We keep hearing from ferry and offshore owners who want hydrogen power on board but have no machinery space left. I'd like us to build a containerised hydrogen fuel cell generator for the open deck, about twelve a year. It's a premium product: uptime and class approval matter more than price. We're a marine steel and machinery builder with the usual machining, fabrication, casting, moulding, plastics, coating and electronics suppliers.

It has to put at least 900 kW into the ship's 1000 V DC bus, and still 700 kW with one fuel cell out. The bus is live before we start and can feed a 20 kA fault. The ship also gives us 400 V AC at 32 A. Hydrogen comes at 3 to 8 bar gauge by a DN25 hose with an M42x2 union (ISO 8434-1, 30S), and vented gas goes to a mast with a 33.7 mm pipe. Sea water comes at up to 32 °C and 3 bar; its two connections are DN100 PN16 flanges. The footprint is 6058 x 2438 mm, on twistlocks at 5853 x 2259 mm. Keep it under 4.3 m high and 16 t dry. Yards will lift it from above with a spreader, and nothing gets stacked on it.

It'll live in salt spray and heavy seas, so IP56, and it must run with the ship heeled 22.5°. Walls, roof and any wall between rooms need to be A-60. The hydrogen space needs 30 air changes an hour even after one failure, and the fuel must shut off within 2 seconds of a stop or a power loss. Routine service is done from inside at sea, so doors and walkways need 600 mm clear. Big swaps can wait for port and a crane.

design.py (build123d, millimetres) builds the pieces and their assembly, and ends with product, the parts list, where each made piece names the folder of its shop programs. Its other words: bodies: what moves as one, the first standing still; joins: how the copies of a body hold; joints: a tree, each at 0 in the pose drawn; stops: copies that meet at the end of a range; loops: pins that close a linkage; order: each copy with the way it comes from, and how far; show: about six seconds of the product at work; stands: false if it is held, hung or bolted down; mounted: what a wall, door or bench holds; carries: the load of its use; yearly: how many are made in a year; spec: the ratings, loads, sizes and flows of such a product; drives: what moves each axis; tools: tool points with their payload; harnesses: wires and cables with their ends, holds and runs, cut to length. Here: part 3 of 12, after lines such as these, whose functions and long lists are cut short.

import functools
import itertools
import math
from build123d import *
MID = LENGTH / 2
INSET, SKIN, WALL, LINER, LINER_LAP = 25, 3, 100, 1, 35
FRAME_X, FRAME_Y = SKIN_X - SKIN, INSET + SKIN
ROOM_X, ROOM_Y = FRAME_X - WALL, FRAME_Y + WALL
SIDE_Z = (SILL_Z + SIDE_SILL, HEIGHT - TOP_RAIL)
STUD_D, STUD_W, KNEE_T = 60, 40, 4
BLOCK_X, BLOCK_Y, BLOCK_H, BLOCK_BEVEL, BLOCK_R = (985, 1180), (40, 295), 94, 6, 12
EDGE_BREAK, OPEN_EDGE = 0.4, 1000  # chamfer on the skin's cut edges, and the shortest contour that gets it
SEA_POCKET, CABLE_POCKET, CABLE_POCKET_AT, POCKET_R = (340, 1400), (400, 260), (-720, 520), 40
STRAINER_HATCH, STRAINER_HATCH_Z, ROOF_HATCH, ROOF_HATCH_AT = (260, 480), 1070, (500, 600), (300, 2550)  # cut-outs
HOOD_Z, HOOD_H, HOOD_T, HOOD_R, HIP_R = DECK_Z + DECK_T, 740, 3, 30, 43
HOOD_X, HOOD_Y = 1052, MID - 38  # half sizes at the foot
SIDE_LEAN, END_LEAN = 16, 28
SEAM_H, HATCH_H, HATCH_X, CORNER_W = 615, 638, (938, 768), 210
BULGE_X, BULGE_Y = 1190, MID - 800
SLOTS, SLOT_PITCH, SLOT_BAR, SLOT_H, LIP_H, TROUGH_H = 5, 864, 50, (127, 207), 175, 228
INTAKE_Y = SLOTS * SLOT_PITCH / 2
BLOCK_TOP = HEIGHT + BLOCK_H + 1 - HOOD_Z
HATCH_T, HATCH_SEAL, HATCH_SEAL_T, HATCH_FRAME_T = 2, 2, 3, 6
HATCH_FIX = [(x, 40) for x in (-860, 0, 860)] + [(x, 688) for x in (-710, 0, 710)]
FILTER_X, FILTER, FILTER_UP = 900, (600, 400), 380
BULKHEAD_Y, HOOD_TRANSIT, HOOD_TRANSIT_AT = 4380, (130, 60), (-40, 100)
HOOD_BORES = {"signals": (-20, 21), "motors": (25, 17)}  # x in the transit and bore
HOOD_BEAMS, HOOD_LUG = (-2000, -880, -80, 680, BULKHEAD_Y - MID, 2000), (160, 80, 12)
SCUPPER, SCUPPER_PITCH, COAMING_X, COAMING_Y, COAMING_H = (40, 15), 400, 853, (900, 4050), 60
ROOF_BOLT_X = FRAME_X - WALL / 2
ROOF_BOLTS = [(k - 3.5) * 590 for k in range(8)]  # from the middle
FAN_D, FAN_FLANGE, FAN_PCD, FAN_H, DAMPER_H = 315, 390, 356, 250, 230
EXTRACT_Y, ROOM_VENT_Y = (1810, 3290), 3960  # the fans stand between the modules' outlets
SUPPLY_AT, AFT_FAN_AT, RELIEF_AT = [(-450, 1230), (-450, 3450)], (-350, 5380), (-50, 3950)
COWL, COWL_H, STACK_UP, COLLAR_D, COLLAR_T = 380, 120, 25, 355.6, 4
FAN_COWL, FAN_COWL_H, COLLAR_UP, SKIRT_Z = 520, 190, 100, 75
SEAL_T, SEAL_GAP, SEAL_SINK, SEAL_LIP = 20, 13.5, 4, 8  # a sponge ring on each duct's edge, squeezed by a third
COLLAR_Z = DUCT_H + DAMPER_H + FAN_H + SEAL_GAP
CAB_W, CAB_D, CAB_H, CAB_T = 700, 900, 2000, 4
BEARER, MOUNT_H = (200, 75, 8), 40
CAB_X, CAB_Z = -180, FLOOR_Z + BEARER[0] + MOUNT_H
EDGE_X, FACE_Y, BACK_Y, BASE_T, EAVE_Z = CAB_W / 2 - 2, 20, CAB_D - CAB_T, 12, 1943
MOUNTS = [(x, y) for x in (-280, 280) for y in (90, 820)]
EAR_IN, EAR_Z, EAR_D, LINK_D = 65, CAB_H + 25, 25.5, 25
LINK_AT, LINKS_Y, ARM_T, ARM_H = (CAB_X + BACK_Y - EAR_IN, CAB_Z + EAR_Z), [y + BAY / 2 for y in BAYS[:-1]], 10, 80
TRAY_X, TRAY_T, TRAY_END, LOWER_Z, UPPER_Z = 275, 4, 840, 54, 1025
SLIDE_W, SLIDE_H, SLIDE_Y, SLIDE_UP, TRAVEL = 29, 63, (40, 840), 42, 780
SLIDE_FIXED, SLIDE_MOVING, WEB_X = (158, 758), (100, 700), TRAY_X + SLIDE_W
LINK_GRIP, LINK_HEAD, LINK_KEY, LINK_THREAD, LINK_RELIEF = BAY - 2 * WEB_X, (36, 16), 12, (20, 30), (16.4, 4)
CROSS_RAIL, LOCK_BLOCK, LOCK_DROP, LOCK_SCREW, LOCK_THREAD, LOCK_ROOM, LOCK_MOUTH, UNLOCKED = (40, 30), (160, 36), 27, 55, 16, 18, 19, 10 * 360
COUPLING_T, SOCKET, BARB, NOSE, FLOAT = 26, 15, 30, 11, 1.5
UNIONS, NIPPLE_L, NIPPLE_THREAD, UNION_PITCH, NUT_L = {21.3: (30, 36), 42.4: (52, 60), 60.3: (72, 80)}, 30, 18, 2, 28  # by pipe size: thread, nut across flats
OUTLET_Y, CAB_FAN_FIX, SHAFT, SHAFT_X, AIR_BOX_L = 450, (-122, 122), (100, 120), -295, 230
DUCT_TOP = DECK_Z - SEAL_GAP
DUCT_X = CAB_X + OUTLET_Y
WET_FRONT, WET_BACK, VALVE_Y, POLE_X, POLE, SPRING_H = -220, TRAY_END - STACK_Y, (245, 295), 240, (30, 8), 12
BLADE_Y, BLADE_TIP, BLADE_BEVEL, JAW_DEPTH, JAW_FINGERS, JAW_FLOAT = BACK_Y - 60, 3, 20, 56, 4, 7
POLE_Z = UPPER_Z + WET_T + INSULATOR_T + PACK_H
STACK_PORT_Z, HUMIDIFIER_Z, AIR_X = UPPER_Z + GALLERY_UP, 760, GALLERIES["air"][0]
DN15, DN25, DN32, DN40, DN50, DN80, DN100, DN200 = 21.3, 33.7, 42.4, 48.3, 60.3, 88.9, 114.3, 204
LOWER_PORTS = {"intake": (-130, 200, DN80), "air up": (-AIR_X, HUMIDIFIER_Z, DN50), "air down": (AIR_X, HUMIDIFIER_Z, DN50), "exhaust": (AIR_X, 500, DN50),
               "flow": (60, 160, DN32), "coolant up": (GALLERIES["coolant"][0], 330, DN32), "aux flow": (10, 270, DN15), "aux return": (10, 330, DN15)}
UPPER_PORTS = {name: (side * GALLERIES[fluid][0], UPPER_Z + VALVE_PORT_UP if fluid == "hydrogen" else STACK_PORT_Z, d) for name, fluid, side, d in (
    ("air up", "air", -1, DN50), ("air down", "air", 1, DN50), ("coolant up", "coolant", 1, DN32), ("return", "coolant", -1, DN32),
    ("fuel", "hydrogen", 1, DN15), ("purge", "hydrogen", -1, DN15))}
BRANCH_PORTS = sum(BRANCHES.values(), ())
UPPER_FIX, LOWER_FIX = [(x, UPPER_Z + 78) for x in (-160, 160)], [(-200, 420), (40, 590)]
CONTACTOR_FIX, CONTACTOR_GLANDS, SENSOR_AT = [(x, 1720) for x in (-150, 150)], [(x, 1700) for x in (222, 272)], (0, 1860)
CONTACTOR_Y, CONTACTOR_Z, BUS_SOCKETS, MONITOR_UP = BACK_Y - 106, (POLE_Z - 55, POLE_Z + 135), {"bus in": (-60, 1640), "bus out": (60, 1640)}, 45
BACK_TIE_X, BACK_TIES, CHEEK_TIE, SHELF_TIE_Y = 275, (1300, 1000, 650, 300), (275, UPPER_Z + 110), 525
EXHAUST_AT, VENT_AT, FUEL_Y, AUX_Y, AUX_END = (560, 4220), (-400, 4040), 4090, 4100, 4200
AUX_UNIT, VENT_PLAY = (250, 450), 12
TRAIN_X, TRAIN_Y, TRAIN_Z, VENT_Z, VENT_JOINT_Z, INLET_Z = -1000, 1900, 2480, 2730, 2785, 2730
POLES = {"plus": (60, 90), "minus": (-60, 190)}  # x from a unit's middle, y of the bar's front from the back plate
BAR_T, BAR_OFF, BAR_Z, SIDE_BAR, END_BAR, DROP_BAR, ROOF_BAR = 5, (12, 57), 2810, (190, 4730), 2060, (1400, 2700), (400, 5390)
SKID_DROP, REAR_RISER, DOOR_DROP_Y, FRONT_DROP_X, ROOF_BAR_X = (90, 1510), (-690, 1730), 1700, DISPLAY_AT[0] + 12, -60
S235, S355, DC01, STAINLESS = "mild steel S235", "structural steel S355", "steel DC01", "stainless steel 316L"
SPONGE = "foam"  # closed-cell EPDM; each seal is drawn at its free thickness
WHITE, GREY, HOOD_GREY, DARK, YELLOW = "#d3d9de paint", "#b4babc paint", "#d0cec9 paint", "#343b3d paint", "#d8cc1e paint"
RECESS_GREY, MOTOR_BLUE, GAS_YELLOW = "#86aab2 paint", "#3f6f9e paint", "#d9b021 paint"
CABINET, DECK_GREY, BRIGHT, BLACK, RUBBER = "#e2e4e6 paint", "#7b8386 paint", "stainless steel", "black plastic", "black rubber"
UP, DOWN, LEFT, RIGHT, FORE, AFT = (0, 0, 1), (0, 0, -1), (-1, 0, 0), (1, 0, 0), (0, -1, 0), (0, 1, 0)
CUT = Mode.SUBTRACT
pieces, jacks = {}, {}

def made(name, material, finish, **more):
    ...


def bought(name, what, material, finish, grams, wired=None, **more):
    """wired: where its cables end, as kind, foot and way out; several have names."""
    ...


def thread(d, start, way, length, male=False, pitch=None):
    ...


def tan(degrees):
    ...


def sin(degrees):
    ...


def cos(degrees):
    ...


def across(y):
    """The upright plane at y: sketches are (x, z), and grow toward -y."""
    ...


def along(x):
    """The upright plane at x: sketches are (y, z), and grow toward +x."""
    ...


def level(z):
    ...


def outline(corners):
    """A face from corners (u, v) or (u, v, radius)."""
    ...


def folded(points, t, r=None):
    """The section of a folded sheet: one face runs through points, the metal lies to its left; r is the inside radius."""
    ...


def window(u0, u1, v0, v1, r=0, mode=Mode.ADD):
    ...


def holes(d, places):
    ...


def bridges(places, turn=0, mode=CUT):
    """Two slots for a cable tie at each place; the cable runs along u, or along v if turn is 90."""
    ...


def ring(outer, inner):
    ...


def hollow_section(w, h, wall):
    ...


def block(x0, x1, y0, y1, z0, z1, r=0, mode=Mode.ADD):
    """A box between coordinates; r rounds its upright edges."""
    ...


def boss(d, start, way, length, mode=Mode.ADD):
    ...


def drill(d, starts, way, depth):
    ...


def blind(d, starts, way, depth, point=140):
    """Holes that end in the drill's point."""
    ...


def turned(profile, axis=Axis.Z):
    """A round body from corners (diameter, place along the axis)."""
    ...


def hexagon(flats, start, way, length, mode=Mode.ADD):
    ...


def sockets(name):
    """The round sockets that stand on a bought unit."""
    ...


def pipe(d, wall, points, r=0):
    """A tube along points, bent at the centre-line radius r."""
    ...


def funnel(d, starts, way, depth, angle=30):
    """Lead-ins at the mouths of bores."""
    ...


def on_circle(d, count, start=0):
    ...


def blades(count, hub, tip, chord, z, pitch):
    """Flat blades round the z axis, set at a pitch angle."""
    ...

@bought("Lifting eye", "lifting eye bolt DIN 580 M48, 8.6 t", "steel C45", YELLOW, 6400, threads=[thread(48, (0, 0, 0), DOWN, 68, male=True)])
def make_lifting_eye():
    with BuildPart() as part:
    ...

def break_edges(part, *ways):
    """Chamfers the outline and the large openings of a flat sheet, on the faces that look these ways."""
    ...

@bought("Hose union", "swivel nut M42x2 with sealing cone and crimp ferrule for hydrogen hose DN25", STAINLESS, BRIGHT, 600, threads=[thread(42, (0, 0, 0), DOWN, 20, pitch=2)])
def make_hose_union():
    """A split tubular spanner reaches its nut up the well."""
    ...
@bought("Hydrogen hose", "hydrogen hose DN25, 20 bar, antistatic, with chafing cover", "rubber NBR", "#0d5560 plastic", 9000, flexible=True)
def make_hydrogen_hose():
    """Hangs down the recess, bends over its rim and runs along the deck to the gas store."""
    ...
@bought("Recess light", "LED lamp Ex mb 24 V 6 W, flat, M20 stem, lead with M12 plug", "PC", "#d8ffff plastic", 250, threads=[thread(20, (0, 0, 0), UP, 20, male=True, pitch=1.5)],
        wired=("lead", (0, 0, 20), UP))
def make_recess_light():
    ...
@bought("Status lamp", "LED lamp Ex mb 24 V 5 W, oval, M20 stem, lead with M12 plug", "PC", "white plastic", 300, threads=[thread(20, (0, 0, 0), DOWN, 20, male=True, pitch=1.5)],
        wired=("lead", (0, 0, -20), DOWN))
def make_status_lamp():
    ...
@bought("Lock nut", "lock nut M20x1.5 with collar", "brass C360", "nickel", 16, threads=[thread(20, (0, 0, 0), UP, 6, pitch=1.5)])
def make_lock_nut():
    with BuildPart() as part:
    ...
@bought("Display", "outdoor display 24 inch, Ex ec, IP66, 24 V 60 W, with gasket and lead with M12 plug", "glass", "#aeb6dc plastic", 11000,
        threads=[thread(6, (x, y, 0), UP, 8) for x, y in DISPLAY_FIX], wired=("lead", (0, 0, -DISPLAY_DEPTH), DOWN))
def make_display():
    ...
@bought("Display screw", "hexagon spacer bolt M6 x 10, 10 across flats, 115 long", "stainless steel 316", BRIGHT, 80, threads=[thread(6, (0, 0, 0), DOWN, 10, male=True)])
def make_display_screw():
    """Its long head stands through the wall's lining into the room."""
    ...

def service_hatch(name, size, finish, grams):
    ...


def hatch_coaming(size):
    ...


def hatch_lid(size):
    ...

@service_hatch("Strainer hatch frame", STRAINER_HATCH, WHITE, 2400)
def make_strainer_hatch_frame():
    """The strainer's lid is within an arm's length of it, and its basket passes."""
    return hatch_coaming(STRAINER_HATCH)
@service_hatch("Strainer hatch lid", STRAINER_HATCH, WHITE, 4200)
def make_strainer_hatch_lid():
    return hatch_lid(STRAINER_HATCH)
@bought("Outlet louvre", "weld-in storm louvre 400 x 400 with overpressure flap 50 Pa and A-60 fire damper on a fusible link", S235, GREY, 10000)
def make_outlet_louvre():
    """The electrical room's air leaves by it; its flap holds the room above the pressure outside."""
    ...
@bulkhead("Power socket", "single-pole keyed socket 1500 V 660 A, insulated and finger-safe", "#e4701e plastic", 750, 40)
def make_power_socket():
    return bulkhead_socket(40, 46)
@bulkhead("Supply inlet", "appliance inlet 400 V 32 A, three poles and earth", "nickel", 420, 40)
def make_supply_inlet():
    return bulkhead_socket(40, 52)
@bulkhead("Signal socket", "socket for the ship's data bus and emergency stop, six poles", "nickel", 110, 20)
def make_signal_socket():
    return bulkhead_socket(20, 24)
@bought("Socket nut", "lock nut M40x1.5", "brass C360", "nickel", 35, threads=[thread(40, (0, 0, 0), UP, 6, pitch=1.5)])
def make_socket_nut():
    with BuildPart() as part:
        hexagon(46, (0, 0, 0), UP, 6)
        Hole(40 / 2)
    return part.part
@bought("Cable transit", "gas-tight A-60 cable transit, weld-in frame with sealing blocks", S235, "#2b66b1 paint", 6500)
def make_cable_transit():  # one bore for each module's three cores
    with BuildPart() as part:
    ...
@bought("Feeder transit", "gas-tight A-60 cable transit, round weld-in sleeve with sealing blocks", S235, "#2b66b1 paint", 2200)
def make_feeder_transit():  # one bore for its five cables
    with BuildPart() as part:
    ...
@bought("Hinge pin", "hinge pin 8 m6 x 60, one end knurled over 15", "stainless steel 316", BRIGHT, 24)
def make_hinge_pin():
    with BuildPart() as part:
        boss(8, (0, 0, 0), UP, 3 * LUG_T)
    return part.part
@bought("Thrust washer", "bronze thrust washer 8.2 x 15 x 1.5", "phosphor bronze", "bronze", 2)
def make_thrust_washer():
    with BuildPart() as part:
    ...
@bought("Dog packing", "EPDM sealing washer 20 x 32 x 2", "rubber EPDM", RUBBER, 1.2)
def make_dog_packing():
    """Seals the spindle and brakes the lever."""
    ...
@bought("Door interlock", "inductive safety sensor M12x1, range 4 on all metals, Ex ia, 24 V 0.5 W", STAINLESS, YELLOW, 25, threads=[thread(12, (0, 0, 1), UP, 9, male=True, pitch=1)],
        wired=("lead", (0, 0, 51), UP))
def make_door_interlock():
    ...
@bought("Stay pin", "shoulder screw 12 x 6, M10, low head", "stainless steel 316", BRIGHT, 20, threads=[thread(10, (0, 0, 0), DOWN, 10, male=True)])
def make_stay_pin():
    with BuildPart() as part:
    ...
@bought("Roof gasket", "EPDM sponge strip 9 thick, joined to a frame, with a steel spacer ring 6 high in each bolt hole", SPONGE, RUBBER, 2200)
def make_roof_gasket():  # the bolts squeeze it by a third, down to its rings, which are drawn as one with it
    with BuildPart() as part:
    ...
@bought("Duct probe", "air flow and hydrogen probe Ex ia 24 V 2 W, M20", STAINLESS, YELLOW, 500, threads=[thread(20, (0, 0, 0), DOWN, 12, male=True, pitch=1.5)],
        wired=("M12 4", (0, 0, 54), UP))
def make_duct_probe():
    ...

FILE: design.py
def bulkhead_shape(gap):
    """The hood's section between its filter walls and under a beam, less a gap."""
    foot, top = FILTER_X - (HOOD_T + gap) / cos(SIDE_LEAN), HOOD_H - HOOD_T - STUD_D - gap
    return outline([(s * (foot - z * tan(SIDE_LEAN)), z) for s in (1, -1) for z in (0, top)[::s]])


@made("Hood bulkhead", S235, DECK_GREY)
def make_hood_bulkhead():
    """Parts the hood: the fuel cell room breathes through the eight filters before it, the electrical room through the two behind."""
    with BuildPart() as part:
        with BuildSketch():
            add(bulkhead_shape(SEAL_GAP))
            window(ROOF_BAR_X - BAR_T / 2, ROOF_BAR_X + BAR_T / 2, 0, BAR_OFF[1], mode=CUT)  # a foot of the roof bar fills it
            with Locations(HOOD_TRANSIT_AT):
                RectangleRounded(*HOOD_TRANSIT, 12, mode=CUT)
        extrude(amount=HOOD_T / 2, both=True)
    return part.part


@bought("Bulkhead seal", "EPDM sponge edge profile 20 x 20, mitred and joined", SPONGE, RUBBER, 170)
def make_bulkhead_seal():
    with BuildPart() as part:
        with BuildSketch():
            add(bulkhead_shape(SEAL_GAP + SEAL_SINK - SEAL_T))
            add(bulkhead_shape(SEAL_GAP + SEAL_SINK), mode=CUT)
        extrude(amount=SEAL_T / 2, both=True)
    return part.part


@bought("Hood transit", "gas-tight cable transit, weld-in frame with split sealing blocks", S235, "#2b66b1 paint", 1200)
def make_hood_transit():  # one bore for each bundle
    with BuildPart() as part:
        with BuildSketch():
            RectangleRounded(*HOOD_TRANSIT, 12)
            for x, bore in HOOD_BORES.values():
                holes(bore, [(x, 0)])
        extrude(amount=20, both=True)
    return part.part


@made("Vent collar", STAINLESS, BRIGHT)
def make_vent_collar():
    with BuildPart() as part:
        with BuildSketch():
            ring(120, DN25 + 0.2)
        extrude(amount=5)
    return part.part


def cap_seal(d):
    """Glued under the hood's cap; the stack slides through it as the hood comes down."""
    with BuildPart() as part:
        with BuildSketch():
            ring(d + 60, d - 1.4)
        extrude(amount=4)
    return part.part


@made("Exhaust seal", "rubber EPDM", RUBBER)
def make_exhaust_seal():
    return cap_seal(DN200)


@made("Vent seal", "rubber EPDM", RUBBER)
def make_vent_seal():
    return cap_seal(DN25)


@bought("Relief vent", "mushroom ventilator DN200 with spray pad and flame mesh, weld-on", S235, HOOD_GREY, 6500)
def make_relief_vent():
    """Vents the hood's highest place over the fuel cell room when the fans stand still."""
    with BuildPart() as part:
        turned([(DN200 - 4, 0), (DN200 + 4, 0), (DN200 + 4, 217), (294, 217), (294, 130), (300, 130), (300, 220), (160, 245), (0, 245), (0, 242), (160, 242), (DN200 - 4, 234)])
        for x, y in on_circle(2, 8):
            drill(60, [(0, 0, 175)], (x, y, 0), DN200 / 2 + 10)
    return part.part


def flanged_case(height, hole, z):
    """A round duct piece with a flange at each end, and bolt holes in the one at z."""
    boss(FAN_D + 6, (0, 0, 0), UP, height)
    boss(FAN_FLANGE, (0, 0, 0), UP, 6)
    boss(FAN_FLANGE, (0, 0, height), DOWN, 10)
    drill(FAN_D, [(0, 0, 0)], UP, height)
    drill(hole, [(x, y, z) for x, y in on_circle(FAN_PCD, 4, 45)], UP, 10)


def finger_guard(z, outer, inner):
    """Rings of 2 mm wire with gaps of 8, ISO 13857."""
    with BuildSketch(level(z)) as rings:
        for d in range(outer - 16, inner, -20):
            ring(d, d - 4)
    extrude(rings.sketch, amount=2)


DAMPER = "A-60 weld-on fire damper 315 with spring-return actuator Ex 24 V 10 W, 15 N m"


@bought("Damper case", DAMPER, STAINLESS, BRIGHT, 11000, threads=[thread(8, (x, y, DAMPER_H), DOWN, 10) for x, y in on_circle(FAN_PCD, 4, 45)],
        wired=("M12 4", (0, FAN_D / 2 + 110, 100), AFT))
def make_damper_case():
    with BuildPart() as part:
        block(-45, 45, FAN_D / 2 - 10, FAN_D / 2 + 110, 30, DAMPER_H - 30, r=10)
        boss(36, (0, 5 - FAN_D / 2, DAMPER_H / 2), FORE, 30)
        flanged_case(DAMPER_H, 8, DAMPER_H - 10)
        drill(16.1, [(0, -FAN_D / 2 - 15, DAMPER_H / 2)], AFT, FAN_D + 65)
        sockets("Damper case")
    return part.part


@bought("Damper blade", DAMPER, STAINLESS, BRIGHT, 2400)
def make_damper_blade():
    with BuildPart() as part:
        boss(FAN_D - 4, (-2, 0, DAMPER_H / 2), RIGHT, 4)
        boss(16, (0, -FAN_D / 2 - 15, DAMPER_H / 2), AFT, FAN_D + 65)
    return part.part


ROOM_FAN = "axial fan 315 with wire guard and motor Ex db IIC 400 V 550 W, 2850 rpm, 3000 m3/h"


@bought("Room fan case", ROOM_FAN, S235, MOTOR_BLUE, 19000, wired=("M17 4", (FAN_D / 2 + 72, 0, 90), DOWN))
def make_room_fan_case():
    with BuildPart() as part:
        block(FAN_D / 2 - 10, FAN_D / 2 + 95, -45, 45, 90, 180, r=8)
        flanged_case(FAN_H, 9, 0)
        boss(130, (0, 0, 115), UP, FAN_H - 120)
        with Locations((0, 0, 190)):
            Box(FAN_D + 2, 4, 70)
            Box(4, FAN_D + 2, 70)
        finger_guard(223, FAN_D, 135)
        drill(14.1, [(0, 0, 115)], UP, 60)
        sockets("Room fan case")
    return part.part


def fan_rotor(pitch):
    with BuildPart() as part:
        boss(120, (0, 0, 60), UP, 50)
        blades(7, 45, FAN_D / 2 - 7, 70, 85, pitch)
        boss(14, (0, 0, 110), UP, 65)
    return part.part


@bought("Room fan rotor", ROOM_FAN, "aluminium A356", "aluminium", 1800)
def make_room_fan_rotor():
    return fan_rotor(30)


SUPPLY_FAN, INTAKE_PROBE = ROOM_FAN + ", air from motor to rotor, with probe port M20", (0, FAN_D / 2 + 15, 44)


@bought("Supply fan case", SUPPLY_FAN, S235, MOTOR_BLUE, 19000, jacks["Room fan case"], threads=[thread(20, INTAKE_PROBE, FORE, 14, pitch=1.5)])
def make_supply_fan_case():
    with BuildPart() as part:
        add(make_room_fan_case())
        boss(36, INTAKE_PROBE, FORE, 14)
        drill(20, [INTAKE_PROBE], FORE, 20)
    return part.part


@bought("Supply fan rotor", SUPPLY_FAN, "aluminium A356", "aluminium", 1800)
def make_supply_fan_rotor():
    """Its blades are of the other hand: it blows down, into the electrical room."""
    return fan_rotor(-30)


@made("Exhaust stack", STAINLESS, BRIGHT)
def make_exhaust_stack():
    with BuildPart() as part:
        pipe(DN200, 2, [(0, 0, 0), (0, 0, HOOD_H + STACK_UP)])
    return part.part


@made("Vent stack", STAINLESS, BRIGHT)
def make_vent_stack():
    """Its plain end takes the compression union of the ship's vent mast."""
    with BuildPart() as part:
        pipe(DN25, 2.6, [(0, 0, 0), (0, 0, HOOD_Z + HOOD_H + COWL_H - VENT_JOINT_Z)])
    return part.part


# ================================================================ Hood, about the middle of its foot

def side_slope(x, lean=SIDE_LEAN):
    """A plane that leans in from x at the foot: sketches are (y, up the slope), and grow outward."""
    return Plane((x, 0, 0), AFT, (cos(lean), 0, sin(lean)))


END_SLOPE = Plane((0, -HOOD_Y, 0), RIGHT, (0, -cos(END_LEAN), sin(END_LEAN)))


def inner_x(z):
    return HOOD_X - HOOD_T / cos(SIDE_LEAN) - z * tan(SIDE_LEAN)


def inner_y(z):
    return HOOD_Y - HOOD_T / cos(END_LEAN) - z * tan(END_LEAN)


def corner_y(z):
    """Where the corner strip ends on the hood's side."""
    return HOOD_Y - CORNER_W - z * tan(END_LEAN)


BULGE_LEAN = math.degrees(math.atan2(BULGE_X - inner_x(SEAM_H), SEAM_H))


def bulge_x(z):
    """The inner face of the side sheet."""
    return BULGE_X - HOOD_T / cos(BULGE_LEAN) - z * tan(BULGE_LEAN)


def hood_form():
    """The room inside the hood's four slopes."""
    block(-HOOD_X, HOOD_X, -HOOD_Y, HOOD_Y, 0, HOOD_H - HOOD_T)
    for turn in (0, 180):
        for slope in (side_slope(HOOD_X), END_SLOPE):
            split(bisect_by=Plane(Rot(0, 0, turn) * slope.offset(-HOOD_T).location), keep=Keep.BOTTOM)


@functools.cache
def hood_faces():
    """The inner faces of the hood with its edges rounded: the flat top, the slopes with their upper edges, and the four hips."""
    with BuildPart() as hipped:
        hood_form()
        fillet(hipped.edges().group_by(Axis.Z)[1], HIP_R - HOOD_T)
    with BuildPart() as form:
        hood_form()
        fillet(form.edges().group_by(Axis.Z)[-1], HOOD_R - HOOD_T)
        add(hipped.part, mode=Mode.INTERSECT)
    _, *faces, top = form.faces().sort_by(Axis.Z)
    hips = [f for f in faces if min(abs(f.center().X), abs(f.center().Y)) > 100]
    return top, [f for f in faces if f not in hips], hips


def parts_in(faces, region):
    return [piece for face in faces if (common := face & region) for piece in common.faces()]


def sheet_over(faces, region, t):
    """Sheet laid on those parts of the faces that lie in a region; its cut edges are square to it."""
    add([Solid.thicken(piece, t) for piece in parts_in(faces, region)])


def hood_tray():
    """A tray with four rolled edges, between which the corner strips run up."""
    top, (flat, slopes, _) = HOOD_H - HOOD_T, hood_faces()
    x, y = flat.bounding_box().max.X - 3, flat.bounding_box().max.Y - 3
    with BuildPart() as sides:
        with BuildSketch(Plane.YZ):
            add(outline([(s * v, z) for s in (1, -1) for v, z in ((inner_y(SEAM_H) - 0.5, SEAM_H), (inner_y(top - 20) - 0.5, top - 20), (y, top), (y, HOOD_H))[::s]]))
        extrude(amount=HOOD_X, both=True)
    with BuildPart() as ends:
        with BuildSketch(Plane.XZ):
            add(outline([(s * u, z) for s in (1, -1) for u, z in ((inner_x(HATCH_H) - 0.5, HATCH_H), (inner_x(top - 15) - 1.5, top - 15), (x, top), (x, HOOD_H))[::s]]))
        extrude(amount=HOOD_Y, both=True)
    with BuildPart() as part:
        extrude(flat, amount=HOOD_T)
        sheet_over([f for f in slopes if abs(f.center().X) > 100], sides.part, HOOD_T)
        sheet_over([f for f in slopes if abs(f.center().Y) > 100], ends.part, HOOD_T)
        with BuildSketch(level(top)):
            with Locations(*[(DUCT_X, v - MID) for v in EXTRACT_Y]):
                Circle(COLLAR_D / 2 + 0.1)
            for (u, v), d in ((EXHAUST_AT, DN200 + 4), (VENT_AT, DN25 + 2 * VENT_PLAY), (RELIEF_AT, DN200 - 4)):
                with Locations((u, v - MID)):
                    Circle(d / 2)
            with Locations((ROOF_HATCH_AT[0], ROOF_HATCH_AT[1] - MID)):
                RectangleRounded(*ROOF_HATCH, POCKET_R)
        extrude(amount=HOOD_T, mode=CUT)
    return part.part


def drip_edges(tray):
    """The outer lower edge of each of the tray's four rims."""
    return [tray.edges().filter_by(run).sort_by(out)[k] for run, out in ((Axis.Y, Axis.X), (Axis.X, Axis.Y)) for k in (0, -1)]


@made("Hood cap", S235, HOOD_GREY)
def make_hood_cap():
    with BuildPart() as part:
        add(hood_tray())
        chamfer(drip_edges(part), EDGE_BREAK)
    return part.part


def hatch_x(z):
    return HATCH_X[0] + (HATCH_X[1] - HATCH_X[0]) * z / HATCH_H


@made("Hood corner right", S235, HOOD_GREY)
def make_hood_corner_right():
    """A strip rolled over the hip, notched round the lifting block."""
    _, slopes, hips = hood_faces()
    foot = BLOCK_TOP + 17
    with BuildPart() as quarter:
        block(0, BULGE_X, -MID, 0, 0, HOOD_H)
        split(bisect_by=Plane((inner_x(foot), -inner_y(foot), foot), z_dir=(-tan(SIDE_LEAN), tan(END_LEAN), 1)))
    with BuildPart() as region:
        with BuildSketch(across(0)):
            add(outline([(hatch_x(0), 0), (BULGE_X, 0), (BULGE_X, SEAM_H), (inner_x(SEAM_H) - 8, SEAM_H), (inner_x(HATCH_H) - 8, HATCH_H), (hatch_x(HATCH_H), HATCH_H)]))
        extrude(amount=HOOD_Y)
        split(bisect_by=END_SLOPE.offset(-CORNER_W * cos(END_LEAN)))
        block(BLOCK_X[0] - 2, BULGE_X, -MID, 0, 0, BLOCK_TOP, mode=CUT)
    with BuildPart() as part:
        add(Solid.thicken(Shell(parts_in(slopes, region.part) + parts_in(hips, quarter.part)), HOOD_T))
    return part.part


@made("Hood corner left", S235, HOOD_GREY)
def make_hood_corner_left():
    return mirror(make_hood_corner_right(), Plane.YZ)


@made("Hood side", S235, "#dcd8d3 paint")
def make_hood_side():
    """Stands out over the air slots; its ends are rolled in and tuck behind the corner strips, its top behind the cap."""
    apex, toe, heel = Vector(inner_x(SEAM_H), -corner_y(SEAM_H), SEAM_H), Vector(inner_x(0), -corner_y(0), 0), Vector(BULGE_X, -BULGE_Y, 0)
    wing = (heel - toe).cross(apex - toe).normalized()
    with BuildPart() as form:
        block(0, BULGE_X, -HOOD_Y, HOOD_Y, 0, HOOD_H)
        split(bisect_by=side_slope(BULGE_X, BULGE_LEAN), keep=Keep.BOTTOM)
        for s in (1, -1):
            split(bisect_by=Plane((heel.X, s * heel.Y, 0), z_dir=(wing.X, s * wing.Y, wing.Z)), keep=Keep.BOTTOM)
        fillet([e for e in form.edges().group_by(Axis.Z)[1] if abs(e.center().Y) < HOOD_Y - 1], 150)
    with BuildPart() as region:
        with BuildSketch(along(1)):
            add(outline([(s * (corner_y(z) + 60), z) for s in (1, -1) for z in (HOOD_T * sin(BULGE_LEAN), SEAM_H + 20)[::s]]))
            window(-INTAKE_Y, INTAKE_Y, 0, LIP_H, mode=CUT)
            for s in (1, -1):
                window(*sorted((s * MID, s * (MID - BLOCK_Y[1] - 3))), 0, BLOCK_TOP + 1, mode=CUT)
        extrude(amount=BULGE_X)
    with BuildPart() as part:
        sheet_over([f for f in form.faces() if f.normal_at().X > 0.5], region.part, -HOOD_T)
    return part.part


def trough_x(z):
    return HOOD_X - z * tan(SIDE_LEAN)


@made("Intake wall", S235, "#e9eef2 paint")
def make_intake_wall():
    """Foot flange, slotted wall and ceiling of the air intake in one folded sheet."""
    with BuildPart() as part:
        with BuildSketch(Plane.XZ):
            add(folded([(BULGE_X - 4, HOOD_T), (trough_x(HOOD_T), HOOD_T), (trough_x(TROUGH_H), TROUGH_H), (bulge_x(TROUGH_H + HOOD_T), TROUGH_H)], HOOD_T))
        extrude(amount=INTAKE_Y, both=True)
        with BuildSketch(side_slope(HOOD_X)):
            with Locations((0, sum(SLOT_H) / 2 / cos(SIDE_LEAN))), GridLocations(SLOT_PITCH, 0, SLOTS, 1):
                RectangleRounded(SLOT_PITCH - SLOT_BAR, SLOT_H[1] - SLOT_H[0], 6)
        extrude(amount=-HOOD_T, mode=CUT)
        drill(12, [(ROOF_BOLT_X, y, 0) for y in ROOF_BOLTS], UP, HOOD_T)
        with BuildSketch(side_slope(HOOD_X)), GridLocations(SLOT_PITCH, 0, SLOTS, 1), GridLocations(SCUPPER_PITCH, 0, 2, 1):
            window(-SCUPPER[0] / 2, SCUPPER[0] / 2, -WALL, SCUPPER[1])  # scuppers for what the spray separators catch
        extrude(amount=2 * WALL, both=True, mode=CUT)
    return part.part


def rib_top():
    """The corners that all ribs share: up the side sheet, under the cap and down the filter wall."""
    top, lap = HOOD_H - HOOD_T, SEAM_H + 25
    return [(bulge_x(lap), lap), (inner_x(top) - 25, top), (FILTER_X - top * tan(SIDE_LEAN), top), (FILTER_X, 0)]


@made("Intake end", S235, HOOD_GREY)
def make_intake_end():
    with BuildPart() as part:
        with BuildSketch():
            add(outline([(bulge_x(0), 0), *rib_top()]))
        extrude(amount=HOOD_T)
    return part.part


@made("Hood rib", S235, DARK)
def make_hood_rib():
    z = TROUGH_H + HOOD_T
    with BuildPart() as part:
        with BuildSketch():
            add(outline([(inner_x(0), 0), (inner_x(z), z), (bulge_x(z), z), *rib_top()]))
        extrude(amount=HOOD_T)
    return part.part


@made("Filter wall", S235, DARK)
def make_filter_wall():
    with BuildPart() as part:
        with BuildSketch():
            window(-INTAKE_Y - 10, INTAKE_Y + 10, 1, (HOOD_H - HOOD_T) / cos(SIDE_LEAN))
            with Locations((0, FILTER_UP)), GridLocations(SLOT_PITCH, 0, SLOTS, 1):
                RectangleRounded(FILTER[0] + 2, FILTER[1] + 2, 3, mode=CUT)
        extrude(amount=-HOOD_T)
    return part.part


@bought("Salt filter", "spray separator and salt filter cassette 600 x 400 x 60, flanged, with a sprung clip at each end", "PP", "#2c3133 plastic", 3500)
def make_salt_filter():
    with BuildPart() as part:
        block(-FILTER[0] / 2 - 30, FILTER[0] / 2 + 30, -FILTER[1] / 2 - 15, FILTER[1] / 2 + 15, -4, 0)
        block(-FILTER[0] / 2, FILTER[0] / 2, -FILTER[1] / 2, FILTER[1] / 2, 0, 60)
        with GridLocations(40, 0, 14, 1):
            Box(16, FILTER[1] - 30, 140, rotation=(0, 15, 0), mode=CUT)
        x = FILTER[0] / 2
        with BuildSketch(Plane.XZ):
            for s in (1, -1):
                add(outline([(s * x, HOOD_T), (s * (x + 1.7), HOOD_T), (s * x, 14)][::s]))
        extrude(amount=20, both=True)
        with Locations((x - 4, 0), (4 - x, 0)):
            Box(4, 160, 140, mode=CUT)
    return part.part


@made("Hood beam", S235, DARK)
def make_hood_beam():
    top = HOOD_H - HOOD_T
    with BuildPart() as part:
        with BuildSketch(Plane.YZ):
            with Locations((0, top - STUD_D / 2)):
                hollow_section(STUD_W, STUD_D, 3)
        extrude(amount=FILTER_X, both=True)
        for turn in (0, 180):
            split(bisect_by=Plane(Rot(0, 0, turn) * side_slope(FILTER_X).offset(-HOOD_T).location), keep=Keep.BOTTOM)
    return part.part


def hatch_shape(by, foot):
    """The opening in the hood's end, grown at its sides and top, from a height on the slope."""
    top = HATCH_H / cos(END_LEAN) + by
    return outline([(s * (hatch_x(v * cos(END_LEAN)) + by), v, 4) for s in (1, -1) for v in (foot, top)[::s]])


@made("Hatch frame", S235, DARK)
def make_hatch_frame():
    with BuildPart() as part:
        with BuildSketch():
            add(hatch_shape(25, 5))
            add(hatch_shape(-55, 65), mode=CUT)
            holes(6, HATCH_FIX)
        extrude(amount=HATCH_FRAME_T)
    return part.part


@made("Hatch gasket", SPONGE, RUBBER)
def make_hatch_gasket():
    with BuildPart() as part:
        with BuildSketch(level(HATCH_SEAL / 2)):
            add(hatch_shape(-4, 5))
            add(hatch_shape(-55, 65), mode=CUT)
            holes(8, HATCH_FIX)
        extrude(amount=HATCH_SEAL_T / 2, both=True)
    return part.part


@made("Hood hatch", S235, "#bebcb4 paint")
def make_hood_hatch():
    with BuildPart() as part:
        with BuildSketch():
            add(hatch_shape(-15, 16))
            holes(9, HATCH_FIX)
        extrude(amount=HATCH_T)
        break_edges(part, UP, DOWN)
    return part.part


@bought("Hatch screw", "shoulder screw 8 x 4, M6, low head", "stainless steel 316", BRIGHT, 6, threads=[thread(6, (0, 0, 0), DOWN, 8, male=True)])
def make_hatch_screw():
    """Its shoulder seats on the frame when the gasket is squeezed by a third."""
    grip = HATCH_SEAL + HATCH_T
    with BuildPart() as part:
        turned([(0, -8), (6, -8), (6, 0), (8, 0), (8, grip), (13, grip), (13, grip + 2), (11, grip + 3), (0, grip + 3)])
        hexagon(4, (0, 0, grip + 3), DOWN, 2.5, CUT)
    return part.part


@made("Fan collar", S235, HOOD_GREY)
def make_fan_collar():
    with BuildPart() as part:
        pipe(COLLAR_D, COLLAR_T, [(0, 0, 0), (0, 0, HOOD_H + COLLAR_UP - COLLAR_Z)])
    return part.part


def edge_seal(d, wall):
    """A ring on the edge of a round duct, which ends at z = 0."""
    with BuildPart() as part:
        with BuildSketch(level(-SEAL_SINK)):
            ring(d + 2 * SEAL_LIP, d - 2 * (wall + SEAL_LIP))
        extrude(amount=SEAL_T)
    return part.part


@made("Fan seal", SPONGE, RUBBER)
def make_fan_seal():
    """Keeps the extracted air out of the hood, from which the modules breathe."""
    return edge_seal(COLLAR_D, COLLAR_T)


@made("Rain cowl", S235, HOOD_GREY)
def make_rain_cowl():
    half = COWL / 2
    with BuildPart() as part:
        with BuildSketch(Plane.YZ):
            leg = [(half + 110, HOOD_T), (half + 70, HOOD_T), (half, COWL_H)]
            add(folded(leg + [(-y, z) for y, z in leg[::-1]], HOOD_T))
        extrude(amount=half, both=True)
    return part.part


@made("Fan cowl", S235, HOOD_GREY)
def make_fan_cowl():
    """Two legs and two skirts reach under the collar's rim, so that no rain has a straight way in."""
    half = FAN_COWL / 2
    with BuildPart() as part:
        with BuildSketch(Plane.XZ):
            add(folded([(-half - 90, 0), (-half - 90, FAN_COWL_H), (half + 90, FAN_COWL_H), (half + 90, 0)], HOOD_T))
        extrude(amount=half - 8, both=True)
        with BuildSketch(Plane.YZ):
            add(folded([(-half, SKIRT_Z), (-half, FAN_COWL_H), (half, FAN_COWL_H), (half, SKIRT_Z)], HOOD_T))
        extrude(amount=half + 82, both=True)
    return part.part


@made("Hood lug", S355, HOOD_GREY)
def make_hood_lug():
    w, h, t = HOOD_LUG
    with BuildPart() as part:
        with BuildSketch():
            add(outline([(-w / 2, 0), (w / 2, 0), (30, h, 30), (-30, h, 30)]))
            holes(30, [(0, h - 35)])
        extrude(amount=t / 2, both=True)
    return part.part


@service_hatch("Roof hatch frame", ROOF_HATCH, HOOD_GREY, 3500)
def make_roof_hatch_frame():
    """The way to the middle salt filters; the others are reached from the hood's ends."""
    return hatch_coaming(ROOF_HATCH)


@service_hatch("Roof hatch lid", ROOF_HATCH, HOOD_GREY, 8800)
def make_roof_hatch_lid():
    return hatch_lid(ROOF_HATCH)


# ================================================================ Fuel cell module: cabinet

@made("Cabinet base", S235, CABINET)
def make_cabinet_base():
    with BuildPart() as part:
        with BuildSketch():
            window(-CAB_W / 2, CAB_W / 2, FACE_Y, CAB_D, 4)
            for y in (150, 490):
                window(-230, 230, y, y + 280, 30, CUT)
            holes(12, MOUNTS)
        extrude(amount=BASE_T)
    return part.part


@made("Cabinet side", S235, CABINET)
def make_cabinet_side():
    """A channel of sheet, open outward, with two lifting ears; the cabinet's air comes in by the holes low in it."""
    with BuildPart() as part:
        with BuildSketch(level(BASE_T)):
            add(folded([(EDGE_X, BACK_Y), (WEB_X, BACK_Y), (WEB_X, FACE_Y), (EDGE_X, FACE_Y)], CAB_T))
        extrude(amount=EAVE_Z - BASE_T)
        with BuildSketch(along(WEB_X)):
            fore, aft = FACE_Y + 20, BACK_Y - 20
            add(outline([(fore, EAVE_Z), (aft, EAVE_Z), (aft, CAB_H + 60, 25), (aft - 90, CAB_H + 60, 25), (aft - 150, CAB_H + 5, 25),
                         (fore + 150, CAB_H + 5, 25), (fore + 90, CAB_H + 60, 25), (fore, CAB_H + 60, 25)]))
            holes(EAR_D, [(FACE_Y + EAR_IN, EAR_Z), (BACK_Y - EAR_IN, EAR_Z)])
        extrude(amount=CAB_T)
        with BuildSketch(along(WEB_X)), Locations(((FACE_Y + BACK_Y) / 2, 300)), GridLocations(56, 56, 12, 4):
            RegularPolygon(24, 6)
        extrude(amount=CAB_T, mode=CUT)
        drill(9, [(WEB_X, y, z + SLIDE_UP) for y in SLIDE_FIXED for z in (LOWER_Z, UPPER_Z)], RIGHT, CAB_T)
    return part.part


@made("Top stay", S355, DARK)
def make_top_stay():
    """Hangs from the top rail inside the wall. Its eye has play round the link pin: the mounts take the hum, the stay takes the ship's roll."""
    (x, z), half = LINK_AT, ARM_H / 2
    inner, outer = ROOM_X + 22, FRAME_X - 22
    with BuildPart() as part:
        with BuildSketch():
            add(outline([(x - half, z - half, 35), (outer, z - half, 30), (outer, SIDE_Z[1]), (inner, SIDE_Z[1]), (inner, z + half, 20), (x - half, z + half, 35)]))
            holes(LINK_D + 4, [LINK_AT])
        extrude(amount=ARM_T)
    return part.part

@made("Link pin", "stainless steel 17-4PH", BRIGHT, threads=[thread(LINK_THREAD[0], (0, 0, LINK_GRIP + LINK_THREAD[1]), DOWN, LINK_THREAD[1] - LINK_RELIEF[1], male=True)])
def make_link_pin():
    """Ties two cabinets' ears to a stay. Its nut seats on the shoulder, so that it doesn't draw the ears together."""
    (head, h), (d, length), (neck, relief) = LINK_HEAD, LINK_THREAD, LINK_RELIEF
    end = LINK_GRIP + length
    with BuildPart() as part:
        turned([(0, -h), (head - 2, -h), (head, 1 - h), (head, 0), (LINK_D, 0), (LINK_D, LINK_GRIP - 1), (LINK_D - 2, LINK_GRIP), (neck, LINK_GRIP),
                (neck, LINK_GRIP + relief), (d, LINK_GRIP + relief), (d, end - 2), (d - 4, end), (0, end)])
        blind(LINK_KEY + 0.2, [(0, 0, -h)], UP, LINK_KEY)
        hexagon(LINK_KEY, (0, 0, -h), UP, LINK_KEY - 3, CUT)
    return part.part


@made("Cross rail", S235, CABINET, threads=[thread(12, (0, CROSS_RAIL[0] / 2, 0), FORE, CROSS_RAIL[0] - LOCK_ROOM)])
def make_cross_rail():
    """Stops a drawer and takes its lock screw, whose thread runs free in the plain mouth once it is undone, and finds it again though it droops."""
    mouth = (0, -CROSS_RAIL[0] / 2, 0)
    with BuildPart() as part:
        Box(2 * WEB_X, *CROSS_RAIL)
        drill(12, [mouth], AFT, CROSS_RAIL[0])
        blind(LOCK_MOUTH, [mouth], AFT, LOCK_ROOM, 118)
        funnel(LOCK_MOUTH, [mouth], AFT, 1.5, 45)
    return part.part


@made("Cabinet back", STAINLESS, BRIGHT, threads=[thread(20, (*SENSOR_AT, 0), UP, CAB_T, pitch=1.5)])
def make_cabinet_back():
    with BuildPart() as part:
        with BuildSketch():
            window(CAB_T - EDGE_X, EDGE_X - CAB_T, BASE_T, CAB_H - 2)
            for port, (x, z, d) in (*LOWER_PORTS.items(), *UPPER_PORTS.items()):
                holes(UNIONS[d][0] + 2 if port in BRANCH_PORTS else d + 0.2, [(x, z)])
            holes(9, UPPER_FIX + LOWER_FIX + CONTACTOR_FIX)
            holes(42, CONTACTOR_GLANDS)
            holes(34, BUS_SOCKETS.values())
            bridges([(BACK_TIE_X, z) for z in BACK_TIES], 90)
            holes(20, [SENSOR_AT])
        extrude(amount=CAB_T)
    return part.part


@made("Cabinet cap", DC01, CABINET)
def make_cabinet_cap():
    with BuildPart() as part:
        with BuildSketch(Plane.YZ):
            add(folded([(CAB_D, CAB_H), (FACE_Y + 75, CAB_H), (FACE_Y + 4, EAVE_Z + 1.5)], 2))
        extrude(amount=WEB_X, both=True)
        drill(DN200 - 4, [(0, OUTLET_Y, CAB_H)], DOWN, 2)
        drill(6.6, [(x, OUTLET_Y, CAB_H) for x in CAB_FAN_FIX], DOWN, 2)
    return part.part


@made("Outlet duct", STAINLESS, BRIGHT)
def make_outlet_duct():
    with BuildPart() as part:
        pipe(DN200, 2, [(0, 0, 0), (0, 0, DUCT_TOP - CAB_Z - CAB_H)])
    return part.part


@made("Duct seal", SPONGE, RUBBER)
def make_duct_seal():
    return edge_seal(DN200, 2)


@made("Air shaft", STAINLESS, BRIGHT)
def make_air_shaft():
    """Brings process air down from the hood; mitred to the air box."""
    with BuildPart() as part:
        with BuildSketch(level(-SHAFT[0])):
            hollow_section(*SHAFT, 3)
        extrude(amount=SHAFT[0] + DUCT_TOP - CAB_Z - LOWER_PORTS["intake"][1])
        split(bisect_by=Plane((0, 0, 0), z_dir=(-1, 0, 1)))
    return part.part


@made("Air box", STAINLESS, BRIGHT)
def make_air_box():
    with BuildPart() as part:
        with BuildSketch(along(-SHAFT[0])):
            hollow_section(*SHAFT[::-1], 3)
        extrude(amount=SHAFT[0] + AIR_BOX_L)
        split(bisect_by=Plane((0, 0, 0), z_dir=(1, 0, -1)))
        drill(80, [(LOWER_PORTS["intake"][0] - SHAFT_X, 0, 0)], FORE, SHAFT[1])
    return part.part


@made("Air box end", STAINLESS, BRIGHT)
def make_air_box_end():
    with BuildPart() as part:
        with BuildSketch():
            RectangleRounded(SHAFT[1] - 2, SHAFT[0] - 2, 5)
        extrude(amount=3)
    return part.part


@made("Shaft seal", SPONGE, RUBBER)
def make_shaft_seal():
    with BuildPart() as part:
        with BuildSketch(level(-SEAL_SINK)):
            RectangleRounded(*[side + 2 * SEAL_LIP for side in SHAFT], 12)
            RectangleRounded(*[side - 6 - 2 * SEAL_LIP for side in SHAFT], 5, mode=CUT)
        extrude(amount=SEAL_T)
    return part.part


def riser(port, reach, r):
    """A U behind the cabinet from a port of the lower drawer to its port on the stack."""
    z, d = LOWER_PORTS[port][1:]
    with BuildPart() as part:
        pipe(d, 2.9, [(0, -SOCKET, 0), (0, reach, 0), (0, reach, STACK_PORT_Z - z), (0, -SOCKET, STACK_PORT_Z - z)], r)
    return part.part


@made("Air riser", STAINLESS, BRIGHT)
def make_air_riser():
    return riser("air up", 150, 75)


@made("Coolant riser", STAINLESS, BRIGHT)
def make_coolant_riser():
    return riser("coolant up", 115, 65)


@bought("Vibration mount", "captive marine mount 70 x 40, M12 stud and M12 socket, 400 kg", "steel DC01", RUBBER, 600,
        threads=[thread(12, (0, 0, 0), UP, BASE_T, male=True), thread(12, (0, 0, -MOUNT_H), UP, 16)])
def make_vibration_mount():
    with BuildPart() as part:
        boss(60, (0, 0, 0), DOWN, MOUNT_H)
        for z in (-5, -MOUNT_H):
            boss(70, (0, 0, z), UP, 5)
        boss(12, (0, 0, 0), UP, BASE_T)
        drill(12, [(0, 0, -MOUNT_H)], UP, 16)
    return part.part


CAB_FAN = "axial fan 200 with wire guard and brushless hub motor Ex ec 24 V 60 W, 3000 rpm, 600 m3/h"


@bought("Cabinet fan case", CAB_FAN, "aluminium A380", BLACK, 1900, threads=[thread(6, (x, 0, 0), DOWN, 10) for x in CAB_FAN_FIX], wired=("lead", (0, 104, -70), AFT))
def make_cabinet_fan_case():
    with BuildPart() as part:
        boss(208, (0, 0, 0), DOWN, 90)
        boss(270, (0, 0, 0), DOWN, 10)
        Hole(100)
        boss(80, (0, 0, -90), UP, 35)
        with Locations((0, 0, -85)):
            Box(204, 6, 10)
            Box(6, 204, 10)
        finger_guard(-90, 200, 90)
        drill(10.1, [(0, 0, -55)], DOWN, 25)
        drill(6, [(x, 0, 0) for x in CAB_FAN_FIX], DOWN, 10)
    return part.part


@bought("Cabinet fan rotor", CAB_FAN, "PA6-GF30", BLACK, 400)
def make_cabinet_fan_rotor():
    with BuildPart() as part:
        boss(80, (0, 0, -52), UP, 40)
        blades(5, 28, 94, 50, -32, 30)
        boss(10, (0, 0, -52), DOWN, 28)
    return part.part


@bought("Hydrogen sensor", "hydrogen detector Ex d 24 V 2 W, 0 to 100% LEL, self-monitoring, M20", STAINLESS, YELLOW, 400,
        threads=[thread(20, (0, 0, 0), DOWN, 12, male=True, pitch=1.5)], wired=("M12 4", (20, 0, 35), RIGHT))
def make_hydrogen_sensor():
    with BuildPart() as part:
        boss(20, (0, 0, 0), DOWN, 12)
        hexagon(41, (0, 0, 0), UP, 14)
        boss(40, (0, 0, 14), UP, 50)
        drill(26, [(0, 0, 64)], DOWN, 4)
        sockets("Hydrogen sensor")
    return part.part


@bought("Contactor box", "module junction box Ex ec: two DC contactors 1000 V 500 A with pilot loop, precharge, a fuse for each outlet, current sensor, insulation monitor, "
        "controller, 24 V converter, floating jaw contacts", "PA6-GF30 V0", "#e4701e plastic", 22000,
        threads=[thread(8, (x, BACK_Y, z), FORE, 16) for x, z in CONTACTOR_FIX],
        wired={**{pole: ("screw", (x, BACK_Y + 35, z), AFT) for pole, (x, z) in zip(POLES, CONTACTOR_GLANDS)},
               **{port: ("M23 6", (x, BACK_Y, z), AFT) for port, (x, z) in BUS_SOCKETS.items()},
               "small drive": ("M17 7", (-30, BACK_Y - 30, CONTACTOR_Z[0]), DOWN), "stack signals": ("M17 9", (30, BACK_Y - 30, CONTACTOR_Z[0]), DOWN),
               "plant": ("M40 9", (BACK_TIE_X - 10, BACK_Y - 35, CONTACTOR_Z[0]), DOWN),
               "fan": ("M12 4", (-60, BACK_Y - 80, CONTACTOR_Z[1]), UP), "sensor": ("M12 4", (160, BACK_Y - 35, CONTACTOR_Z[1]), UP)})
def make_contactor_box():
    """Behind each mouth, two rows of sprung fingers grip the stack's blade; they hang on braids, and follow the stack's height by JAW_FLOAT either way.

    Compressor, pump, blower and the 24 V converter are tapped on the converter's side of the contactors, so that they run before the stack does."""
    with BuildPart() as finger:
        with BuildSketch(Plane.YZ), Locations((CONTACTOR_Y, POLE[1] / 2)):
            add(folded([(7, 6), (18, 0), (24, 0), (44, 5), (JAW_DEPTH + 1, 5)], 2))
        extrude(amount=POLE[0] / JAW_FINGERS / 2 - 0.5, both=True)
    with BuildPart() as part:
        block(-300, 300, CONTACTOR_Y, BACK_Y, *CONTACTOR_Z, r=8)
        with BuildSketch(across(CONTACTOR_Y)), Locations((0, sum(CONTACTOR_Z) / 2)):
            RectangleRounded(400, 170, 10)
        extrude(amount=3)
        for x, z in itertools.product((-185, 0, 185), (-70, 70)):
            hexagon(8, (x, CONTACTOR_Y, sum(CONTACTOR_Z) / 2 + z), FORE, 6)
        for x, z in CONTACTOR_GLANDS:
            boss(40, (x, BACK_Y, z), AFT, 35)
        drill(24, [(x, BACK_Y + 35, z) for x, z in CONTACTOR_GLANDS], FORE, 3)
        drill(8, [(x, BACK_Y, z) for x, z in CONTACTOR_FIX], FORE, 16)
        for x in (-POLE_X, POLE_X):
            half = POLE[0] / 2 + 4
            for y, play in ((CONTACTOR_Y, JAW_FLOAT), (CONTACTOR_Y + 5, JAW_FLOAT + 10)):
                block(x - half, x + half, y, CONTACTOR_Y + JAW_DEPTH, POLE_Z - POLE[1] - play, POLE_Z + play, mode=CUT)
            with Locations((x, 0, POLE_Z - POLE[1] / 2)), Locations(Rot(0, 0, 0), Rot(0, 180, 0)), GridLocations(POLE[0] / JAW_FINGERS, 0, JAW_FINGERS, 1):
                add(finger.part)
        sockets("Contactor box")
    return part.part


# ---- Drawers

SLIDE = "telescopic rail 63 x 29 x 800, full extension with end stops, 2 kN"


@bought("Slide outer", SLIDE, "steel C45", "zinc steel", 5800, threads=[thread(8, (SLIDE_W, y, 0), LEFT, 10) for y in SLIDE_FIXED])
def make_slide_outer():
    with BuildPart() as part:
        block(4, SLIDE_W, SLIDE_Y[0], SLIDE_Y[1] + 10, -SLIDE_H / 2, SLIDE_H / 2)
        block(8, SLIDE_W - 10, *SLIDE_Y, -24, 24, mode=CUT)
        block(4, 8, *SLIDE_Y, -16, 16, mode=CUT)
        drill(8, [(SLIDE_W, y, 0) for y in SLIDE_FIXED], LEFT, 10)
    return part.part


@bought("Slide inner", SLIDE, "steel C45", "zinc steel", 4700, threads=[thread(8, (0, y, 0), RIGHT, 14) for y in SLIDE_MOVING])
def make_slide_inner():
    with BuildPart() as part:
        block(8.1, SLIDE_W - 10.1, *SLIDE_Y, -23.9, 23.9)
        block(0, 8.1, *SLIDE_Y, -15, 15)
        drill(8, [(0, y, 0) for y in SLIDE_MOVING], RIGHT, 14)
    return part.part


LOCKING_SLIDE = "telescopic rail 63 x 29 x 800, full extension with end stops, 2 kN, with lock-in and lock-out catch for 2 kN"
